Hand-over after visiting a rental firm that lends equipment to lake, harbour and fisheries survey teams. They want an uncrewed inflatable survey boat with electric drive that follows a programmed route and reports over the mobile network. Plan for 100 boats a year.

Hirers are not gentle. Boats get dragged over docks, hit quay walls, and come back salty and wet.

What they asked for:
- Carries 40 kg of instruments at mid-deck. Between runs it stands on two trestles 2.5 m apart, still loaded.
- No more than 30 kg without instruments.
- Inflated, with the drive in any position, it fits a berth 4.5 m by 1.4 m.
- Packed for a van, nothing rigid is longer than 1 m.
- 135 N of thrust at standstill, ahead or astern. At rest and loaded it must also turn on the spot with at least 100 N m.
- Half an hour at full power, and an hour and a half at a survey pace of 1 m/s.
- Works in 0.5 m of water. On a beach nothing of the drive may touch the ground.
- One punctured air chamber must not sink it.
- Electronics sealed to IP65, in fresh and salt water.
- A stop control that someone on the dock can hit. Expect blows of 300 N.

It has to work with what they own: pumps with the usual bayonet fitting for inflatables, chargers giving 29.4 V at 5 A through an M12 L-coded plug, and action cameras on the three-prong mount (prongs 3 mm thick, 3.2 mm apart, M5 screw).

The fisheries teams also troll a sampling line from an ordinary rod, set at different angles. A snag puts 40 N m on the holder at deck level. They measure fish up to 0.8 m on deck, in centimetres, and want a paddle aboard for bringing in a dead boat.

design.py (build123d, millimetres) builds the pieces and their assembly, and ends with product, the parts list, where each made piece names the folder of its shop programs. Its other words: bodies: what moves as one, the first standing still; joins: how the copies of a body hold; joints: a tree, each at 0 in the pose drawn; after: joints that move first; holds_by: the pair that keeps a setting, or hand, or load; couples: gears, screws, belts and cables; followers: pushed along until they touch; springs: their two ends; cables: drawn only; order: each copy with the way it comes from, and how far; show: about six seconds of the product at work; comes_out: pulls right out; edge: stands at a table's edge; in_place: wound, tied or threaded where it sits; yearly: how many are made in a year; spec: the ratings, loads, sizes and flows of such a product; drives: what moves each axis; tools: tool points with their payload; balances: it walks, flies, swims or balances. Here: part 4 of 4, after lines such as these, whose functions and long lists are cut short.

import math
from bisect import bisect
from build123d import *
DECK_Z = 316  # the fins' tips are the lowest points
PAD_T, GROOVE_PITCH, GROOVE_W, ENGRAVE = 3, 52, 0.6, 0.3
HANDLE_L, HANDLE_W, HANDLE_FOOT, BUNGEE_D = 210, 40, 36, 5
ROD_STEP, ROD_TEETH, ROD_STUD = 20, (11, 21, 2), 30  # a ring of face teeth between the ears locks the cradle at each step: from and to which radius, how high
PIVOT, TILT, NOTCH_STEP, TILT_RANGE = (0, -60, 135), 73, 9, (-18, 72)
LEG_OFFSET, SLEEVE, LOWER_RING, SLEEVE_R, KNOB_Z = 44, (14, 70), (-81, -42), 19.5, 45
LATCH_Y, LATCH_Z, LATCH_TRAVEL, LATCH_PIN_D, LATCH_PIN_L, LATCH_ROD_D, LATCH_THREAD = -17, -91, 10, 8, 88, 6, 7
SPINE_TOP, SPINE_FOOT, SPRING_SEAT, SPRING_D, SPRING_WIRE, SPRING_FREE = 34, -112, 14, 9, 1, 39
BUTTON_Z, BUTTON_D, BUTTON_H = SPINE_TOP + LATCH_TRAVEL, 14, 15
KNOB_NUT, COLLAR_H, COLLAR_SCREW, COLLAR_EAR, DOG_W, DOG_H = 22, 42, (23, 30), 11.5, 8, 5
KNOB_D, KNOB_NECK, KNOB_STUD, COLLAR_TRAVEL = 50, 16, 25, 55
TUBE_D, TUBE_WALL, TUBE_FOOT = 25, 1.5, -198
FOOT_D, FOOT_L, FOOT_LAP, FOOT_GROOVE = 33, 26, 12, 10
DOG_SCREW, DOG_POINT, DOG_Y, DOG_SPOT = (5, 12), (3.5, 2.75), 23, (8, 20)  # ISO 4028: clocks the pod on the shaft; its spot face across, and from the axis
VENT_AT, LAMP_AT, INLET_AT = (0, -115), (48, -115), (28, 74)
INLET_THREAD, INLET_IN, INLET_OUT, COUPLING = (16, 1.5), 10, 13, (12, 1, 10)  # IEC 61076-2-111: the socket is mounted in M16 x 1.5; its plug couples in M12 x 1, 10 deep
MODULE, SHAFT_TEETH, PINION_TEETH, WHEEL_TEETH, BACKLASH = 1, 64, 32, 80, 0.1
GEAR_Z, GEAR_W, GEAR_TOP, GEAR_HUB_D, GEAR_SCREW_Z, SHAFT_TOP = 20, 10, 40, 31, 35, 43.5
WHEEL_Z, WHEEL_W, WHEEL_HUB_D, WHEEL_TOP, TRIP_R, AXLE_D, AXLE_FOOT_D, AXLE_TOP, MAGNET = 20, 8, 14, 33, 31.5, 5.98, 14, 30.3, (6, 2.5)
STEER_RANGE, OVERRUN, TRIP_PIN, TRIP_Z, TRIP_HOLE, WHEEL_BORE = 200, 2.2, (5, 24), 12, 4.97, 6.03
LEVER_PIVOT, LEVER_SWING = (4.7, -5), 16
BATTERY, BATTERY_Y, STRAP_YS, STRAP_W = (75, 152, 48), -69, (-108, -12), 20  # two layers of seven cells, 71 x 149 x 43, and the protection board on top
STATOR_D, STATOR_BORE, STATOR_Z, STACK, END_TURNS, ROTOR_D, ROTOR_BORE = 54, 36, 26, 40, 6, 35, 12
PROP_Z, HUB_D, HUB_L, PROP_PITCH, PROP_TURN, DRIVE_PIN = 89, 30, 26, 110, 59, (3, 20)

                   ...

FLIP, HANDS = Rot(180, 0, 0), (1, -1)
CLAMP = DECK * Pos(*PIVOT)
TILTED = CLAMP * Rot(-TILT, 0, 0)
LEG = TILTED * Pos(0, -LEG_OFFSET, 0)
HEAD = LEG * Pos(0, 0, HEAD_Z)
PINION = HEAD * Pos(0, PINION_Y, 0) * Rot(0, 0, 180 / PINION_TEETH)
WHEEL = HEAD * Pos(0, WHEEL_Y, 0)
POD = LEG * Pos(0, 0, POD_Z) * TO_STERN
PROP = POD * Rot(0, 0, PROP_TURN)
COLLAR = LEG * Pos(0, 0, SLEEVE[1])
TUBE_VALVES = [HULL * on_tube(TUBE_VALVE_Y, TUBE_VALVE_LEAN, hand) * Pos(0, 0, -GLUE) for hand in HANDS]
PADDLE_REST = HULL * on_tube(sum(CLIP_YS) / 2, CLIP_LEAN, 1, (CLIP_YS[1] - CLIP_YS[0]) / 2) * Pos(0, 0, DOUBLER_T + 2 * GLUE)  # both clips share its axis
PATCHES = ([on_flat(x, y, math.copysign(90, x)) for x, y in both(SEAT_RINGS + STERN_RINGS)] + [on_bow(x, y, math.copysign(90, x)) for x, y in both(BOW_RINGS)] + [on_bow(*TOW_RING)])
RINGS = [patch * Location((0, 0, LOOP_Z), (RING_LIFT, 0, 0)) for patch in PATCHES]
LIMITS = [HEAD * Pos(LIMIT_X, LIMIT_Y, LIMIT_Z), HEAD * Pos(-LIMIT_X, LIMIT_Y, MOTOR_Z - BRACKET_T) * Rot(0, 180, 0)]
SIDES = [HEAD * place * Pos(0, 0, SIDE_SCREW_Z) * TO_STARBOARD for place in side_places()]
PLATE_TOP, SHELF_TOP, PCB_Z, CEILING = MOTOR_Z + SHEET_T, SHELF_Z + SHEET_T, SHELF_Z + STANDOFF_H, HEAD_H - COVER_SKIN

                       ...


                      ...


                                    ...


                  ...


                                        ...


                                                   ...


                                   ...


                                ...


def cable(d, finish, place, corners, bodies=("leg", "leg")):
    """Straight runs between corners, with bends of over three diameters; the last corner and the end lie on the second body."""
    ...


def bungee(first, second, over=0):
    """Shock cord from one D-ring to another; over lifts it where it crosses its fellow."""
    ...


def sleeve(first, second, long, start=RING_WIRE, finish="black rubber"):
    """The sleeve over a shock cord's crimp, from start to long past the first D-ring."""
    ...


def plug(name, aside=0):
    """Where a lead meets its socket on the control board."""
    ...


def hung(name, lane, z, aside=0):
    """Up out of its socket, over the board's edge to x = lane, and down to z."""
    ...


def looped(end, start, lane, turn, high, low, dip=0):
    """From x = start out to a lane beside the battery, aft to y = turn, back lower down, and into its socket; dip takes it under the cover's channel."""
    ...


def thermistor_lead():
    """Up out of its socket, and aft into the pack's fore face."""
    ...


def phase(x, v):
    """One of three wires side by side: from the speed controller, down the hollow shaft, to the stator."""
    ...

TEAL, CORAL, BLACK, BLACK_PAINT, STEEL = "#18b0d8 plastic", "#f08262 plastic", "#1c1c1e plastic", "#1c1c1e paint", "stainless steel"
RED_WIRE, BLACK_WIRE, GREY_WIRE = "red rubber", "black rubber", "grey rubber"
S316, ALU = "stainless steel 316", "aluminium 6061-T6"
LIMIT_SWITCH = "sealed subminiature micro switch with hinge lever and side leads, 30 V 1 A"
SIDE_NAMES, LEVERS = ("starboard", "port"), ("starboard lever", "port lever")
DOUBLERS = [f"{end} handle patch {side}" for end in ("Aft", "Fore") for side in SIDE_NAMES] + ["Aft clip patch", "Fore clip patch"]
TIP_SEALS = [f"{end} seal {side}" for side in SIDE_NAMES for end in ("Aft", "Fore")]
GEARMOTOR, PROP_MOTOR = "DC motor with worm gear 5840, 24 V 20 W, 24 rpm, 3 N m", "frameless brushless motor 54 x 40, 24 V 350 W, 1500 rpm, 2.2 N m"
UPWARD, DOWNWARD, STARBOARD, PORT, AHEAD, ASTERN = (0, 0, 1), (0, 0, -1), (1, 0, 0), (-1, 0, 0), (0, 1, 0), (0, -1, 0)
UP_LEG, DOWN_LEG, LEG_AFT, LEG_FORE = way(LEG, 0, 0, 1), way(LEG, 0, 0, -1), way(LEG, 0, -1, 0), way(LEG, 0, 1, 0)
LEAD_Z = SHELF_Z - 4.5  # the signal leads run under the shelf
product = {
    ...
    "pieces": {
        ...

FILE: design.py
        "Gear key": unit("parallel key DIN 6885-3 A 5 x 3 x 14, stainless", S316, STEEL, 1.5), "Circlip": unit("circlip DIN 471 17 x 1, stainless", "stainless spring steel 301", STEEL, 1, flexible=True),
        "Dog screw": unit("dog-point set screw ISO 4028 M5 x 12, stainless", S316, STEEL, 1.3, threads=[thread(True, DOG_SCREW[0], 0.8, (0, 0, 0), (0, 0, DOG_POINT[1] - DOG_SCREW[1]))]),
        "Snap ring": unit("flat-wire snap ring for a bore of 30, 2 x 1.2, stainless", "stainless spring steel 301", STEEL, 2, flexible=True),
        "Anode": unit("zinc disc anode 30 x 5 for M5", "zinc", "zinc steel", 19),
        "Sealing washer": unit("sealing washer 3 x 6 x 0.8 EPDM", "rubber EPDM", "black rubber", 0.1), "Stop cap": unit("rubber end cap 4 x 8", "rubber EPDM", "black rubber", 0.4),
        "Cradle knob": unit(f"star knob 32 with M6 x {ROD_STUD} stud", "PA6", BLACK, 17, threads=[thread(True, 6, 1, (0, 0, 0), (0, 0, -ROD_STUD))]),
        "Depth knob": unit(f"star knob {KNOB_D} with M8 x {KNOB_STUD} stud", "PA6", BLACK, 42, threads=[thread(True, 8, 1.25, (0, 0, 0), (0, 0, -KNOB_STUD))]),
        "Head seal": unit("lip seal 20 x 28 x 4 NBR", "rubber NBR", "black rubber", 2), "Shaft seal": unit("lip seal 10 x 19 x 5 NBR", "rubber NBR", "black rubber", 2),
        "Steering gearmotor": unit(GEARMOTOR, "zinc", "zinc steel", 345, threads=[thread(False, 4, 0.7, (x, y, 0), (x, y, 9)) for x, y in motor_holes()]),
        "Gearmotor shaft": unit(GEARMOTOR, "steel C45", "steel", 17),
        "Propeller stator": unit(PROP_MOTOR, "electrical steel M270-35A", "copper", 400), "Propeller rotor": unit(PROP_MOTOR, "mild steel S235", "nickel", 250),
        "Encoder": unit("AS5600 magnetic encoder module, 12 bit, 3.3 V", "FR4", "green", 3),
        "Limit switch": unit(LIMIT_SWITCH, "PBT-GF30", BLACK, 1), "Switch lever": unit(LIMIT_SWITCH, "stainless spring steel 301", STEEL, 0.1),
        "Contactor": unit("power relay 70 A, coil 24 V 1.8 W", "PA6", BLACK, 40), "Fuse block": unit("holder with three blade fuses on one feed, 30 A, 7.5 A and 5 A, drawn out sideways, 32 V", "PA6", BLACK, 40),
        "Speed controller": unit("brushless speed controller 24 V 50 A, reversible, with current telemetry", ALU, "black paint", 80),
        "Battery": unit("lithium-ion pack 7S2P 21700, 25.2 V 10 Ah, 30 A, with common-port protection board 35 A, plugged leads of 4 mm2, and a 10k thermistor on a lead of its own", "PVC", "blue plastic", 1070),
        "Charge diode": unit("Schottky blocking diode module, 45 V 15 A, with insulated base", "FR4", BLACK, 12),
        "Battery strap": unit("hook-and-loop strap 20 x 300", "fabric", "black rubber", 6),
        "Satellite receiver": unit("GNSS receiver with compass and patch antenna, UART and I2C, 5 V 0.3 W", "ABS", BLACK, 25), "Modem": unit("4G modem with antenna, 5 V 2 W", "ABS", BLACK, 18),
        "Stop button": unit("emergency stop button 19 mm, normally closed, 24 V 3 A, IP67", "PA6", "red plastic", 30, threads=[thread(True, 19, 1, (0, 0, 0), (0, 0, -14))]),
        "Main switch": unit("latching push switch 19 mm, 24 V 5 A, IP67", S316, STEEL, 22, threads=[thread(True, 19, 1, (0, 0, 0), (0, 0, -14))]),
        "Panel nut": unit("panel nut M19 x 1", "brass C360", "nickel", 3, threads=[thread(False, 19, 1, (0, 0, 0), (0, 0, 3))]),
        "Vent": unit("membrane vent plug M5, IP67", "PA6", BLACK, 1, threads=[thread(True, 5, 0.8, (0, 0, 0), (0, 0, -5))]),
        "Status lamp": unit("LED indicator M6, 5 V 20 mA, IP67", "brass C360", "blackened steel", 3, threads=[thread(True, 6, 1, (0, 0, 0), (0, 0, -12))]),
        "Charging socket": unit("M12 L-coded panel socket, mounting thread M16 x 1.5, 63 V 16 A, IP67", "brass C360", "blackened steel", 22,
                                threads=[thread(True, *INLET_THREAD, (0, 0, 0), (0, 0, -INLET_IN)), thread(False, *COUPLING[:2], (0, 0, INLET_OUT), (0, 0, INLET_OUT - COUPLING[2]))]),
        "Socket cap": unit("screw cap M12 x 1, IP67", "PA6", BLACK, 1, threads=[thread(True, *COUPLING[:2], (0, 0, 0), (0, 0, 2 - COUPLING[2]))]),
        **{name: {"bought": size, **({"material": S316, "finish": STEEL} if size.startswith(("ISO", "DIN", "TAPPING")) else {})} for size, names in {
            "ISO4032 M5": ["Collar nut"], "ISO4032 M6": ["Cradle nut"], "ISO4032 M8": ["Knob nut"], "ISO7040 M8": ["Pivot nut"], "DIN1587 M10": ["Dome nut"],
            "ISO7089 M10": ["Stay washer"], "ISO7089 M4": ["Post washer"], "ISO4762 M4x30": ["Fin screw"], "ISO10511 M4": ["Fin nut", "Foot plate nut"], "ISO2338 5x80": ["Tommy bar"], "ISO2338 3x20": ["Drive pin"],
            "ISO4762 M8x140": ["Pivot bolt"], "ISO4762 M5x25": ["Collar screw"], "ISO4762 M4x12": ["Flange screw", "Foot plate screw"], "ISO4762 M3x25": ["Controller screw"], "ISO4762 M3x12": ["Tail screw"],
            "ISO10642 M4x12": ["Plate screw"], "ISO10642 M5x16": ["Anode screw"], "ISO7380 M4x10": ["Frame screw"], "ISO7380 M3x12": ["Side screw"], "ISO7380 M3x6": ["Board screw"],
            "ISO4026 M3x4": ["Pad screw"], "ISO4026 M5x6": ["Pinion screw"], "ISO4026 M6x5": ["Stay screw"],
            "TAPPING 2.9x9.5": ["Bracket screw"], "TAPPING 2.2x6.5": ["Encoder screw"], "TAPPING 2.2x9.5": ["Switch screw"],
            "INSERT M4x6": ["Cover insert"], "STANDOFF M3x10": ["Standoff"], "MAGNET 6x2.5": ["Encoder magnet"], "ORING 22x1.5": ["Preload O-ring"], "ORING 35x1.5": ["Spigot O-ring"], "ORING 50x2": ["Tail O-ring"],
            # All three bearings are greased 2RS types; their balls and seals are not drawn
            "BEARING 6903": ["Top bearing outer", "Top bearing inner"], "BEARING 6000": ["Front bearing outer", "Front bearing inner", "Rear bearing outer", "Rear bearing inner"],
        }.items() for name in names},
    },
    "bodies": {
        "hull": [],
        "tilt block": ones("Tilt block", "Knob nut", "Pressure shoe", "Latch spring"),
        "latch": ones("Latch pin", "Latch rod", "Latch button"),
        "knob": ones("Depth knob"),
        "collar": ones("Depth collar", "Collar screw", "Collar nut"),
        "leg": [*ones("Fixed tube", "Tube key", "Foot collar", "Foot bush", "Head flange", "Head seal", "Top bearing outer", "Snap ring", "Spigot O-ring", "Base plate", "Vent", "Status lamp",
                      "Charging socket", "Socket cap", "Steering gearmotor", "Encoder axle", "Motor plate", "Grommet", "Sensor bracket", "Encoder", "Contactor", "Fuse block", "Speed controller",
                      "Charge diode", "Shelf", "Control board", "Battery", "Gasket", "Cover", "Stop button", "Main switch", "Satellite receiver", "Modem"),
                *(copy for name, count in {"Flange screw": 4, "Plate screw": 9, "Gear post": 4, "Post washer": 4, "Post": 4, "Frame screw": 16, "Bracket screw": 2, "Encoder screw": 2, "Limit switch": 2, "Switch screw": 4,
                                           "Foot plate screw": 3, "Foot plate nut": 3, "Controller screw": 2, "Standoff": 6, "Stop cap": 2, "Board screw": 4, "Battery strap": 2, "Cover insert": 4,
                                           "Sealing washer": 4, "Side screw": 4, "Panel nut": 2}.items()
                  for copy in copies(name, count))],
        "pinion": ones("Pinion", "Gearmotor shaft") + copies("Pinion screw", 2),
        "encoder wheel": ones("Encoder wheel", "Encoder magnet", "Trip pin"),
        "starboard lever": ["Switch lever-1"], "port lever": ["Switch lever-2"],
        "pod": [*ones("Steering shaft", "Steering spindle", "Top bearing inner", "Shaft gear", "Pod body", "Propeller stator", "Front bearing outer", "Rear bearing outer", "Preload O-ring", "Tail cap", "Tail O-ring"),
                *ones("Gear key", "Circlip", "Dog screw", "Anode", "Anode screw"), *copies("Shaft seal", 2), *copies("Tail screw", 4)],
        "propeller": ones("Propeller shaft", "Propeller rotor", "Front bearing inner", "Rear bearing inner", "Drive pin", "Propeller", "Spinner"),
    },
    # The spinner, the latch rod and all plain nuts and screws in metal that no hand sets go in with medium threadlocker; it is a join only where it also seals or keeps a place
    "joins": [[copy, base + "-1", how] for how, bases in {
        "glue": {
            "Bottom skin": [*ones("Drop-stitch core", "Deck skin", "Rail band", "Tube bottom starboard", "Tube bottom port"),
                            *copies("Fin track", 3), *copies("Stay pad", 3, 4), *copies("Skid", 2)],
            "Deck skin": [*ones("Drop-stitch core", "Rail band", "Tube top starboard", "Tube top port", "Stern band", "Bow cap",
                                "Deck valve", "Base pad", "Deck handle", "Bow handle", "Line cleat", "Camera base"),
                          *copies("Ring patch", len(PATCHES)), *copies("Accessory base", 2), *copies("Stay pad", 2)],
            "Tube top starboard": ones("Tube bottom starboard", "Tube tape starboard", "Rail tape starboard", "Tube valve", *TIP_SEALS[:2], *DOUBLERS[:4:2], *DOUBLERS[4:]),
            "Tube top port": [*ones("Tube bottom port", "Tube tape port", "Rail tape port", *TIP_SEALS[2:], *DOUBLERS[1:4:2]), "Tube valve-2"],
            "Tube bottom starboard": ones("Tube tape starboard", "Rail tape starboard", *TIP_SEALS[:2]), "Tube bottom port": ones("Tube tape port", "Rail tape port", *TIP_SEALS[2:]),
            "Rail band": ones("Stern band", "Bow cap", *(f"Tube {half} {side}" for half in ("top", "bottom") for side in SIDE_NAMES)),
            **{f"Rail tape {side}": ones(f"Strake {side}", "Rail band") for side in SIDE_NAMES},
            **{patch: [fitting] for patch, fitting in zip(DOUBLERS, copies("Tube handle", 4) + copies("Paddle clip", 2))},
            "Base pad": ones("White pad", "Fish rule"),
            "Cover": ones("Satellite receiver", "Modem"),
            "Base plate": [*copies("Plate screw", 5, 9), *ones("Status lamp", "Charge diode")],  # sealant on what passes through into the head; the diode lies on heat-conducting glue
            "Encoder wheel": ones("Encoder magnet"), "Fixed tube": ones("Foot collar"), "Propeller shaft": ones("Propeller rotor"),
            # Each sleeve is screwed to its place on the stay with activator and retaining compound; the mount comes off at its nuts and hooks
            **{f"{level} stay {side}": [f"Stay sleeve-{2 * row + k}"] for row, level in enumerate(("Upper", "Lower")) for k, side in enumerate(SIDE_NAMES, 1)},
            "Pod body": ones("Propeller stator", "Front bearing outer", "Steering shaft", "Dog screw")},  # retaining compound, which also seals the shaft's socket
        "weld": {"Clamp jaw": copies("Clamp cheek", 2) + copies("Clamp arm", 2),  # TIG fillets
                 "Fixed tube": ones("Head flange", "Tube key"), "Steering spindle": ones("Steering shaft"),
                 "Upper stay starboard": ["Tie stub-1"], "Upper stay port": ["Tie stub-2"]},
        "press": {
            "Foot collar": ones("Foot bush"), "Head flange": ones("Head seal", "Top bearing outer"), "Encoder wheel": ones("Trip pin"),
            "Shelf": copies("Standoff", 6), "Cover": copies("Cover insert", 4),  # the standoffs are clinched and the knurled inserts melted in
            "Tail cap": copies("Shaft seal", 2),
            "Propeller shaft": ones("Front bearing inner", "Rear bearing inner")},
    }.items() for base, joined in bases.items() for copy in joined] + [
        [f"{a}-{k}", f"{b}-{k}", how] for a, b, count, how in (("Lock key", "Accessory base", 2, "snap"), ("Tommy bar", "Clamp screw", 2, "press"),
                                                               ("Pad screw", "Swivel pad", 2, "glue"), ("Grommet", "Motor plate", 1, "snap"), ("Circlip", "Steering spindle", 1, "snap"),
                                                               ("Snap ring", "Head flange", 1, "snap")) for k in range(1, count + 1)] + [
        [cap, stop, "press"] for cap, stop in zip(copies("Stop cap", 2), copies("Standoff", 5, 6))] + [
        [band, held, "tie"] for band in copies("Battery strap", 2) for held in ones("Battery", "Shelf")] + [
        ["Paddle-1", clip, "press"] for clip in copies("Paddle clip", 2)],
    "joints": [
        {"name": "tilt", "type": "hinge", "on": "hull", "moves": "tilt block", "at": spot(CLAMP, 0, 0, 0), "axis": STARBOARD, "range": list(TILT_RANGE), "after": {"latch": LATCH_TRAVEL},
         "holds_by": ones("Latch pin", "Clamp cheek")},
        {"name": "latch", "type": "slide", "on": "tilt block", "moves": "latch", "at": spot(TILTED, 0, LATCH_Y, BUTTON_Z), "axis": DOWN_LEG, "range": [0, LATCH_TRAVEL]},
        {"name": "knob", "type": "screw", "on": "tilt block", "moves": "knob", "at": spot(LEG, 0, -KNOB_NUT, KNOB_Z), "axis": LEG_AFT, "pitch": 1.25, "range": [0, 5040], "comes_out": True},
        {"name": "depth", "type": "slide", "on": "tilt block", "moves": "leg", "at": spot(LEG, 0, 0, 0), "axis": UP_LEG, "range": [-COLLAR_TRAVEL, SPINE_FOOT - TUBE_FOOT - FOOT_LAP],
         "after": {"knob": 360, "collar": COLLAR_TRAVEL}, "holds_by": ones("Pressure shoe", "Fixed tube")},
        {"name": "collar", "type": "slide", "on": "leg", "moves": "collar", "at": spot(COLLAR, 0, 0, 0), "axis": UP_LEG, "range": [0, COLLAR_TRAVEL], "holds_by": ones("Depth collar", "Fixed tube")},
        {"name": "steering", "type": "hinge", "on": "leg", "moves": "pod", "at": spot(HEAD, 0, 0, 0), "axis": UP_LEG, "range": [-STEER_RANGE, STEER_RANGE]},
        {"name": "pinion", "type": "hinge", "on": "leg", "moves": "pinion", "at": spot(PINION, 0, 0, GEAR_Z), "axis": UP_LEG},
        {"name": "encoder wheel", "type": "hinge", "on": "leg", "moves": "encoder wheel", "at": spot(WHEEL, 0, 0, WHEEL_Z), "axis": UP_LEG},
        *[{"name": name, "type": "hinge", "on": "leg", "moves": name, "at": spot(place, *LEVER_PIVOT, 3), "axis": way(place, 0, 0, 1), "range": [0, LEVER_SWING]} for name, place in zip(LEVERS, LIMITS)],
        {"name": "propeller", "type": "hinge", "on": "pod", "moves": "propeller", "at": spot(POD, 0, 0, STATOR_Z), "axis": LEG_AFT},
    ],
    "couples": [{"follows": "pinion", "drive": "steering", "ratio": -SHAFT_TEETH / PINION_TEETH, "between": ones("Pinion", "Shaft gear")},
                {"follows": "encoder wheel", "drive": "pinion", "ratio": -PINION_TEETH / WHEEL_TEETH, "between": ones("Encoder wheel", "Pinion")}],
    "followers": [{"joint": name, "between": [f"Switch lever-{k}", "Trip pin-1"], "toward": -1} for k, name in enumerate(LEVERS, 1)],  # pressed in by 0.9 at each end of the steering's range
    "springs": [{"copy": "Latch spring-1", "from": ["tilt block", spot(TILTED, 0, LATCH_Y, SPRING_SEAT)], "to": ["latch", spot(TILTED, 0, LATCH_Y, BUTTON_Z)]}],
    "drives": [{"joint": "steering", "by": ones("Steering gearmotor", "Gearmotor shaft"), "rated": 5.5, "peak": 9, "speed": 72},
               {"joint": "propeller", "by": ones("Propeller stator", "Propeller rotor"), "rated": 2.2, "peak": 3.2, "speed": 9000}],
    "tools": [{"on": "White pad-1", "at": [0, 1150, DECK_Z + 2 * PAD_T], "payload_kg": 40}],
    # Electrics
    # Source. The pack in the head is the only one: 25.2 V (21 to 29.4), 252 Wh, good for 2 h at 120 W or 35 min at 420 W; its protection board trips at 35 A.
    #   Its plus lead, 4 mm2 and 40 long, ends on the fuse block's feed: every other lead lies behind a fuse that it can blow.
    #   At full power the cells make 14 W of heat; from 50 deg C at their thermistor the control board holds the drive back.
    # 25.2 V, 30 A: 30 A fuse - contactor - speed controller (50 A) - three plugged phases down the shaft - propeller stator (17 A rated, 25 A peak), all 2.5 to 4 mm2.
    #   No diode lies in this rail, so what the propeller gives back in braking flows into the pack; over 29.4 V the speed controller lets it coast.
    #   Each of these leads is tied to the one that brings its current back, and they keep low in the head, away from the compass.
    # Charging, 29.4 V and 5 A: socket - charge diode - 7.5 A fuse, 1 mm2. The diode keeps the socket's contacts dead, and its drop leaves the pack room for braking.
    # 25.2 V, 3 A: 5 A fuse - control board J1 - 3 A fuse - main switch J12.
    #   Steering gearmotor: DRV8871 bridge, limited to 1.4 A, J4; each limit switch, J6, breaks the bridge's input for its own direction, whatever the processor does.
    #   Contactor coil: MOSFET, J3, fed through the stop button, J2, which also feeds the bridge: the button cuts both drives.
    # 5 V, 1 A from the board's converter: satellite receiver and compass J8, modem J9, status lamp J10.
    # 3.3 V, 0.5 A from the board's regulator: processor, gyro and tilt sensor (it also stops the propeller when the leg is tilted up), encoder J5, throttle and telemetry J7, the pack's thermistor J13.
    # The leads of all that sits in the cover lie in loops, so that it lifts clear before they are unplugged.
    "cables": [
        *[cable(2.7, colour, HEAD, phase(x, v), ("leg", "pod")) for colour, x, v in (("yellow rubber", -1.45, 0.84), ("blue rubber", 1.45, 0.84), (BLACK_WIRE, 0, -1.68))],
        cable(3.8, RED_WIRE, HEAD, [(-BATTERY[0] / 2, -62, 92), (-52, -62, 92), (-52, -62, 64)]),  # pack to the fuse block's feed
        cable(3.8, BLACK_WIRE, HEAD, [(-BATTERY[0] / 2, -50, 92), (-52, -50, 92), (-52, -50, 48), (-52, -14, 48), (36, -14, 48), (36, 42, 48), (36, 42, 24), (0, 42, 24)]),  # pack to speed controller
        cable(3.8, RED_WIRE, HEAD, [(-36, -56, 52), (-36, -14, 52), (36, -14, 52), (36, -80, 52)]),  # 30 A fuse to contactor
        cable(3.8, RED_WIRE, HEAD, [(36, -80, 56), (36, -14, 56), (36, 4, 52), (36, 46, 52), (36, 46, 27), (0, 46, 27)]),  # contactor to speed controller
        cable(2, RED_WIRE, HEAD, [(30, INLET_AT[1], INLET_IN), (30, INLET_AT[1], 24), (30, 54, 24), (30, 54, 15)]),  # socket to charge diode
        cable(2, RED_WIRE, HEAD, [(41, 52, 15), (41, 52, 60), (41, -14, 60), (-36, -14, 60), (-36, -56, 60)]),  # charge diode to 7.5 A fuse
        cable(2, BLACK_WIRE, HEAD, [(26, INLET_AT[1], INLET_IN), (26, INLET_AT[1], 20), (26, 42, 20), (0, 42, 20)]),  # socket to the speed controller's minus, where the pack's ends
        cable(1.6, RED_WIRE, HEAD, [*hung("supply", -54, 70, -2), (-52, -20, 70), (-36, -20, 70), (-36, -62, 70), (-36, -62, 64)]),  # control board to 5 A fuse
        cable(1.6, BLACK_WIRE, HEAD, [*hung("supply", -54, 27, 2), (-40, 50, 27)]),  # control board to the speed controller's minus
        cable(1.6, GREY_WIRE, HEAD, thermistor_lead()),
        cable(3, GREY_WIRE, HEAD, looped(plug("switch"), -26, -44, -50, 122, 103)),
        cable(3, GREY_WIRE, HEAD, looped(plug("stop"), 26, 44, -50, 122, 103)),
        cable(2.4, GREY_WIRE, HEAD, looped(plug("receiver"), -40, -56, -50, 129, 113.5, 6.5)),
        cable(2.4, GREY_WIRE, HEAD, looped(plug("modem"), 41, 56, -50, 129, 113.5, 6.5)),
        cable(2.4, GREY_WIRE, HEAD, [*hung("throttle", -51, 24), (-40, 61, 24)]),
        cable(2.4, BLACK_WIRE, HEAD, [*hung("gearmotor", -50, LEAD_Z), (-28, -15, LEAD_Z), (-28, -132, 66), (-15, -132, 63)]),
        cable(2, GREY_WIRE, HEAD, [*hung("coil", 57, LEAD_Z), (57, 30, LEAD_Z), (37, -20, LEAD_Z), (37, -88, LEAD_Z), (37, -88, PLATE_TOP + 24)]),
        cable(2, GREY_WIRE, HEAD, [*hung("encoder", 47.5, LEAD_Z), (25, -20, LEAD_Z), (28.5, -132, LEAD_Z), (28.5, -132, 38.2), (7.4, -111.4, 38.2)]),
        cable(1.6, GREY_WIRE, HEAD, [*hung("limits", 50.5, LEAD_Z, -2), (50.5, 30, LEAD_Z), (29, -20, LEAD_Z), (31.5, -136, LEAD_Z), (31.5, -136, 35.5), (11, -146.5, 35.5), (4, -141.8, 35.5)]),
        cable(1.6, GREY_WIRE, HEAD, [*hung("limits", 53.5, LEAD_Z), (53.5, 30, LEAD_Z), (33, -20, LEAD_Z), (34, -133, LEAD_Z), (34, -133, 31), (22, -145, 31), (3, -146.5, 32.5), (-3.5, -141.8, 33)]),
        cable(2, GREY_WIRE, HEAD, [*hung("lamp", 57, 34), (50, 0, 34), (*LAMP_AT, 24), (*LAMP_AT, 12)]),
        *[bungee(*run) for run in ((4, 5), (6, 7), (4, 7), (5, 6, BUNGEE_D), (8, 9), (12, 13), (8, 11), (9, 10, BUNGEE_D), (10, 13), (11, 12, BUNGEE_D))],
        sleeve(5, 4, 110), sleeve(9, 8, 130), sleeve(13, 12, 60), sleeve(6, 7, 105, 80, "#8fc4dc plastic"),
    ],
    "order": [
        # The main chamber is shut first. Its plies are rolled on the core flat; the rail band is rolled on from outside while all of the seam lies open, and the chamber is tried at 1.5 bar
        group("deck", "Deck skin-1", put("Deck valve-1", UPWARD, 60)),
        {"put": ["Bottom skin-1"]}, put("Drop-stitch core-1", UPWARD, 300), put("@deck", UPWARD, 300), {"put": ["Rail band-1"], "in_place": "wound"},
        put("Stern band-1", ASTERN, 250), put("Bow cap-1", AHEAD, 200),
        # Each tube is made up aside, its inner seam rolled through the open outer one. It is glued on the inflated panel, and the rail tape shuts it from outside
        *[step for k, (side, hand) in enumerate(zip(SIDE_NAMES, HANDS)) for step in (
            group(f"{side} tube", f"Tube top {side}-1", put(f"Tube valve-{k + 1}", way(TUBE_VALVES[k], 0, 0, 1), 60), put(ones(f"Aft seal {side}", f"Fore seal {side}"), DOWNWARD, 300),
                  put(f"Tube bottom {side}-1", DOWNWARD, 300), {"put": [f"Tube tape {side}-1"], "in_place": "threaded"}),
            *(put(name, (hand, 0, 0), 500) for name in (f"@{side} tube", f"Rail tape {side}-1", f"Strake {side}-1")))],
        put(copies("Ring patch", len(PATCHES)) + copies("D-ring", len(RINGS)), UPWARD, 60),
        put(ones(*DOUBLERS), UPWARD, 80), put("Base pad-1", UPWARD, 80), put(ones("White pad", "Fish rule"), UPWARD, 80),
        put([*ones("Deck handle", "Bow handle", "Line cleat", "Camera base"), *copies("Tube handle", 4), *copies("Paddle clip", 2), *copies("Accessory base", 2), *copies("Stay pad", 2)], UPWARD, 80),
        group("rod holder", "Rod cradle-1", put("Cradle nut-1", STARBOARD, 30), put("Rod post-1", PORT, 40), put("Cradle knob-1", PORT, 40)), put("@rod holder", UPWARD, 80),
        put("Lock key-1", STARBOARD, 60), put("Lock key-2", PORT, 60),
        put(copies("Fin track", 3) + copies("Stay pad", 3, 4) + copies("Skid", 2), DOWNWARD, 60), put(copies("Fin", 3), ASTERN, 230), put(copies("Fin screw", 3), PORT, 50), put(copies("Fin nut", 3), STARBOARD, 20),
        group("starboard stay", "Upper stay starboard-1", put("Tie stub-1", PORT, 20)), group("port stay", "Upper stay port-1", put("Tie stub-2", STARBOARD, 20)),
        put("@starboard stay", STARBOARD, 150), put("Cross tie-1", PORT, 40), put("@port stay", PORT, 150),
        put("Hook tie-1", DOWNWARD, 40), put("Lower stay starboard-1", STARBOARD, 150), put("Lower stay port-1", PORT, 150),
        put(copies("Stay sleeve", 4), ASTERN, 60), put("Stay collar-1", PORT, 30), put("Stay collar-2", STARBOARD, 30),
        put(copies("Stay screw", 2), UPWARD, 20), put(copies("Stay screw", 3, 4), ASTERN, 20),
        put("Motor board-1", ASTERN, 60), put(copies("Stay washer", 4), ASTERN, 30), put(copies("Dome nut", 4), ASTERN, 30),

        group("rotor", "Propeller shaft-1", put("Propeller rotor-1", LEG_AFT, 110), put(ones("Front bearing outer", "Front bearing inner"), LEG_FORE, 30),
              put(ones("Rear bearing outer", "Rear bearing inner"), LEG_AFT, 70)),
        group("tail", "Tail cap-1", put("Shaft seal-2", LEG_FORE, 30), put("Shaft seal-1", LEG_FORE, 30), put("Preload O-ring-1", LEG_FORE, 30), put("Tail O-ring-1", LEG_FORE, 30)),
        group("shaft", "Steering shaft-1", put("Steering spindle-1", UP_LEG, 40)),
        # The stator's leads are drawn out through the open socket as it goes in; the shaft then slides over them, and is not turned
        group("lower unit", "Pod body-1", put("Propeller stator-1", LEG_AFT, 80), put("@shaft", UP_LEG, 40), put("Dog screw-1", STARBOARD, 40), put("@rotor", LEG_AFT, 100), put("@tail", LEG_AFT, 70),
              put(copies("Tail screw", 4), LEG_AFT, 30), put("Anode-1", LEG_FORE, 20), put("Anode screw-1", LEG_FORE, 30),
              put("Drive pin-1", way(PROP, 1, 0, 0), 50), put("Propeller-1", LEG_AFT, 50), put("Spinner-1", LEG_AFT, 30)),
        group("base", "Base plate-1", put(ones("Vent", "Status lamp", "Charging socket"), DOWN_LEG, 30), put("Socket cap-1", DOWN_LEG, 20),
              put([*copies("Gear post", 4), *ones("Encoder axle", "Speed controller", "Charge diode")], UP_LEG, 30),
              put(copies("Plate screw", 5, 9), DOWN_LEG, 30), put(copies("Controller screw", 2), UP_LEG, 40)),
        group("collar", "Depth collar-1", put("Collar nut-1", PORT, 30), put("Collar screw-1", STARBOARD, 40)),
        group("tube", "Fixed tube-1", put("Tube key-1", LEG_FORE, 20)),  # one jig holds key and flange, with the key in line with a flange screw
        group("column", "Head flange-1", put("@tube", DOWN_LEG, 30), put("Spigot O-ring-1", UP_LEG, 30),
              put("@base", UP_LEG, 40), put(copies("Flange screw", 4), DOWN_LEG, 30), put("@collar", DOWN_LEG, 340)),
        group("foot", "Foot collar-1", put("Foot bush-1", UP_LEG, 30)),
        group("wheel", "Encoder wheel-1", put(ones("Encoder magnet", "Trip pin"), UP_LEG, 30)),
        group("sensors", "Sensor bracket-1", put("Encoder-1", UP_LEG, 30), put(copies("Encoder screw", 2), UP_LEG, 30),
              put(copies("Limit switch", 2) + copies("Switch lever", 2), DOWN_LEG, 30), put(copies("Switch screw", 4), DOWN_LEG, 30)),
        group("steering drive", "Motor plate-1", put("Grommet-1", UP_LEG, 20), put("@sensors", DOWN_LEG, 30), put(copies("Bracket screw", 2), UP_LEG, 30), put(ones("Steering gearmotor", "Gearmotor shaft"), UP_LEG, 50),
              put([*copies("Post", 4), *ones("Contactor", "Fuse block")], UP_LEG, 50), put(copies("Frame screw", 8), DOWN_LEG, 30), put(copies("Foot plate screw", 3), UP_LEG, 50),
              put(copies("Foot plate nut", 3), DOWN_LEG, 30), put("Pinion-1", DOWN_LEG, 40), put("Pinion screw-1", way(PINION, 1, 0, 0), 70), put("Pinion screw-2", way(PINION, 0, 1, 0), 40)),
        group("electronics", "Shelf-1", put(copies("Standoff", 6), DOWN_LEG, 30), put(copies("Stop cap", 2), UP_LEG, 20),
              put(ones("Control board", "Battery"), UP_LEG, 60), put(copies("Board screw", 4), UP_LEG, 30),
              {"put": copies("Battery strap", 2), "in_place": "tied"}),
        group("lid", "Cover-1", put([*copies("Cover insert", 4), *ones("Satellite receiver", "Modem")], DOWN_LEG, 150), put(ones("Stop button", "Main switch"), UP_LEG, 40), put(copies("Panel nut", 2), DOWN_LEG, 150)),
        group("clamp", "Clamp jaw-1", put(copies("Clamp cheek", 2), ASTERN, 60), put(copies("Clamp arm", 2), UPWARD, 110)),
        group("outboard", "@clamp", put("Tilt block-1", LEG_AFT, 120), put("Pivot bolt-1", STARBOARD, 160), put("Pivot nut-1", PORT, 40),
              put("Latch pin-1", STARBOARD, 130), put("Latch rod-1", UP_LEG, 170), put("Latch spring-1", UP_LEG, 80), put("Latch button-1", UP_LEG, 50), put("Knob nut-1", UP_LEG, 40),
              {"put": ["Pressure shoe-1"], "path": [way(LEG, 0, 14, 0), way(LEG, 0, 0, 50)]},
              put("@column", UP_LEG, 290), put("Depth knob-1", LEG_AFT, 40), put("@foot", DOWN_LEG, 30),
              # The seal follows the spindle, in full view: it slides down a tapered fitting sleeve that covers groove, keyway and shoulder
              put("@lower unit", DOWN_LEG, 460), put("Head seal-1", UP_LEG, 60), put(ones("Top bearing outer", "Top bearing inner"), UP_LEG, 60), put("Snap ring-1", UP_LEG, 50),
              {"put": ["Gear key-1"], "path": [[5, 0, 0], way(LEG, 0, 0, 40)]}, put("Shaft gear-1", UP_LEG, 50), put("Circlip-1", UP_LEG, 20), put("@wheel", UP_LEG, 40),
              put("@steering drive", UP_LEG, 50), put(copies("Post washer", 4), UP_LEG, 60), put(copies("Frame screw", 9, 12), UP_LEG, 60), put("@electronics", UP_LEG, 30), put(copies("Frame screw", 13, 16), UP_LEG, 70),
              put("Gasket-1", UP_LEG, 150), put("@lid", UP_LEG, 150), put(copies("Plate screw", 4), DOWN_LEG, 30),
              *[put(f"{name}-{k}", way(place, 0, 0, 1), 20) for k, place in enumerate(SIDES, 1) for name in ("Sealing washer", "Side screw")]),
        put("@outboard", UPWARD, 150), *[{"put": [f"Swivel pad-{k}"], "path": [[0, 6, 0], [hand * 80, 0, 0]]} for k, hand in enumerate(HANDS, 1)], put(copies("Clamp screw", 2), AHEAD, 70),
        put("Pad screw-1", STARBOARD, 20), put("Pad screw-2", PORT, 20), put("Tommy bar-1", STARBOARD, 70), put("Tommy bar-2", PORT, 70),
        put("Paddle-1", way(PADDLE_REST, 0, 1, 0), 255),
    ],
    "show": [{"move": {"latch": LATCH_TRAVEL}, "seconds": 0.4}, {"move": {"tilt": TILT_RANGE[1]}, "seconds": 1.4}, {"move": {"latch": 0}, "seconds": 0.3},
             {"move": {"propeller": 1080}, "seconds": 1, "steady": True}, {"move": {"steering": 110, "propeller": 2520}, "seconds": 1.2, "steady": True},
             {"move": {"steering": -110, "propeller": 4680}, "seconds": 1.8, "steady": True}, {"move": {"steering": 0, "propeller": 5760}, "seconds": 1, "steady": True}],
    "spec": {"grams": 25000,
             "volts": 25.2, "watts": 420, "ip": 65,
             "loads": [{"on": "Propeller-1", "newtons": 135, "way": LEG_FORE, "at": spot(POD, 0, 0, PROP_Z + HUB_L / 2)},  # bollard thrust: ahead, and steered abeam
                       {"on": "Pod body-1", "newtons": 135, "way": list(STARBOARD), "at": spot(POD, 0, 0, 0)}]},
}
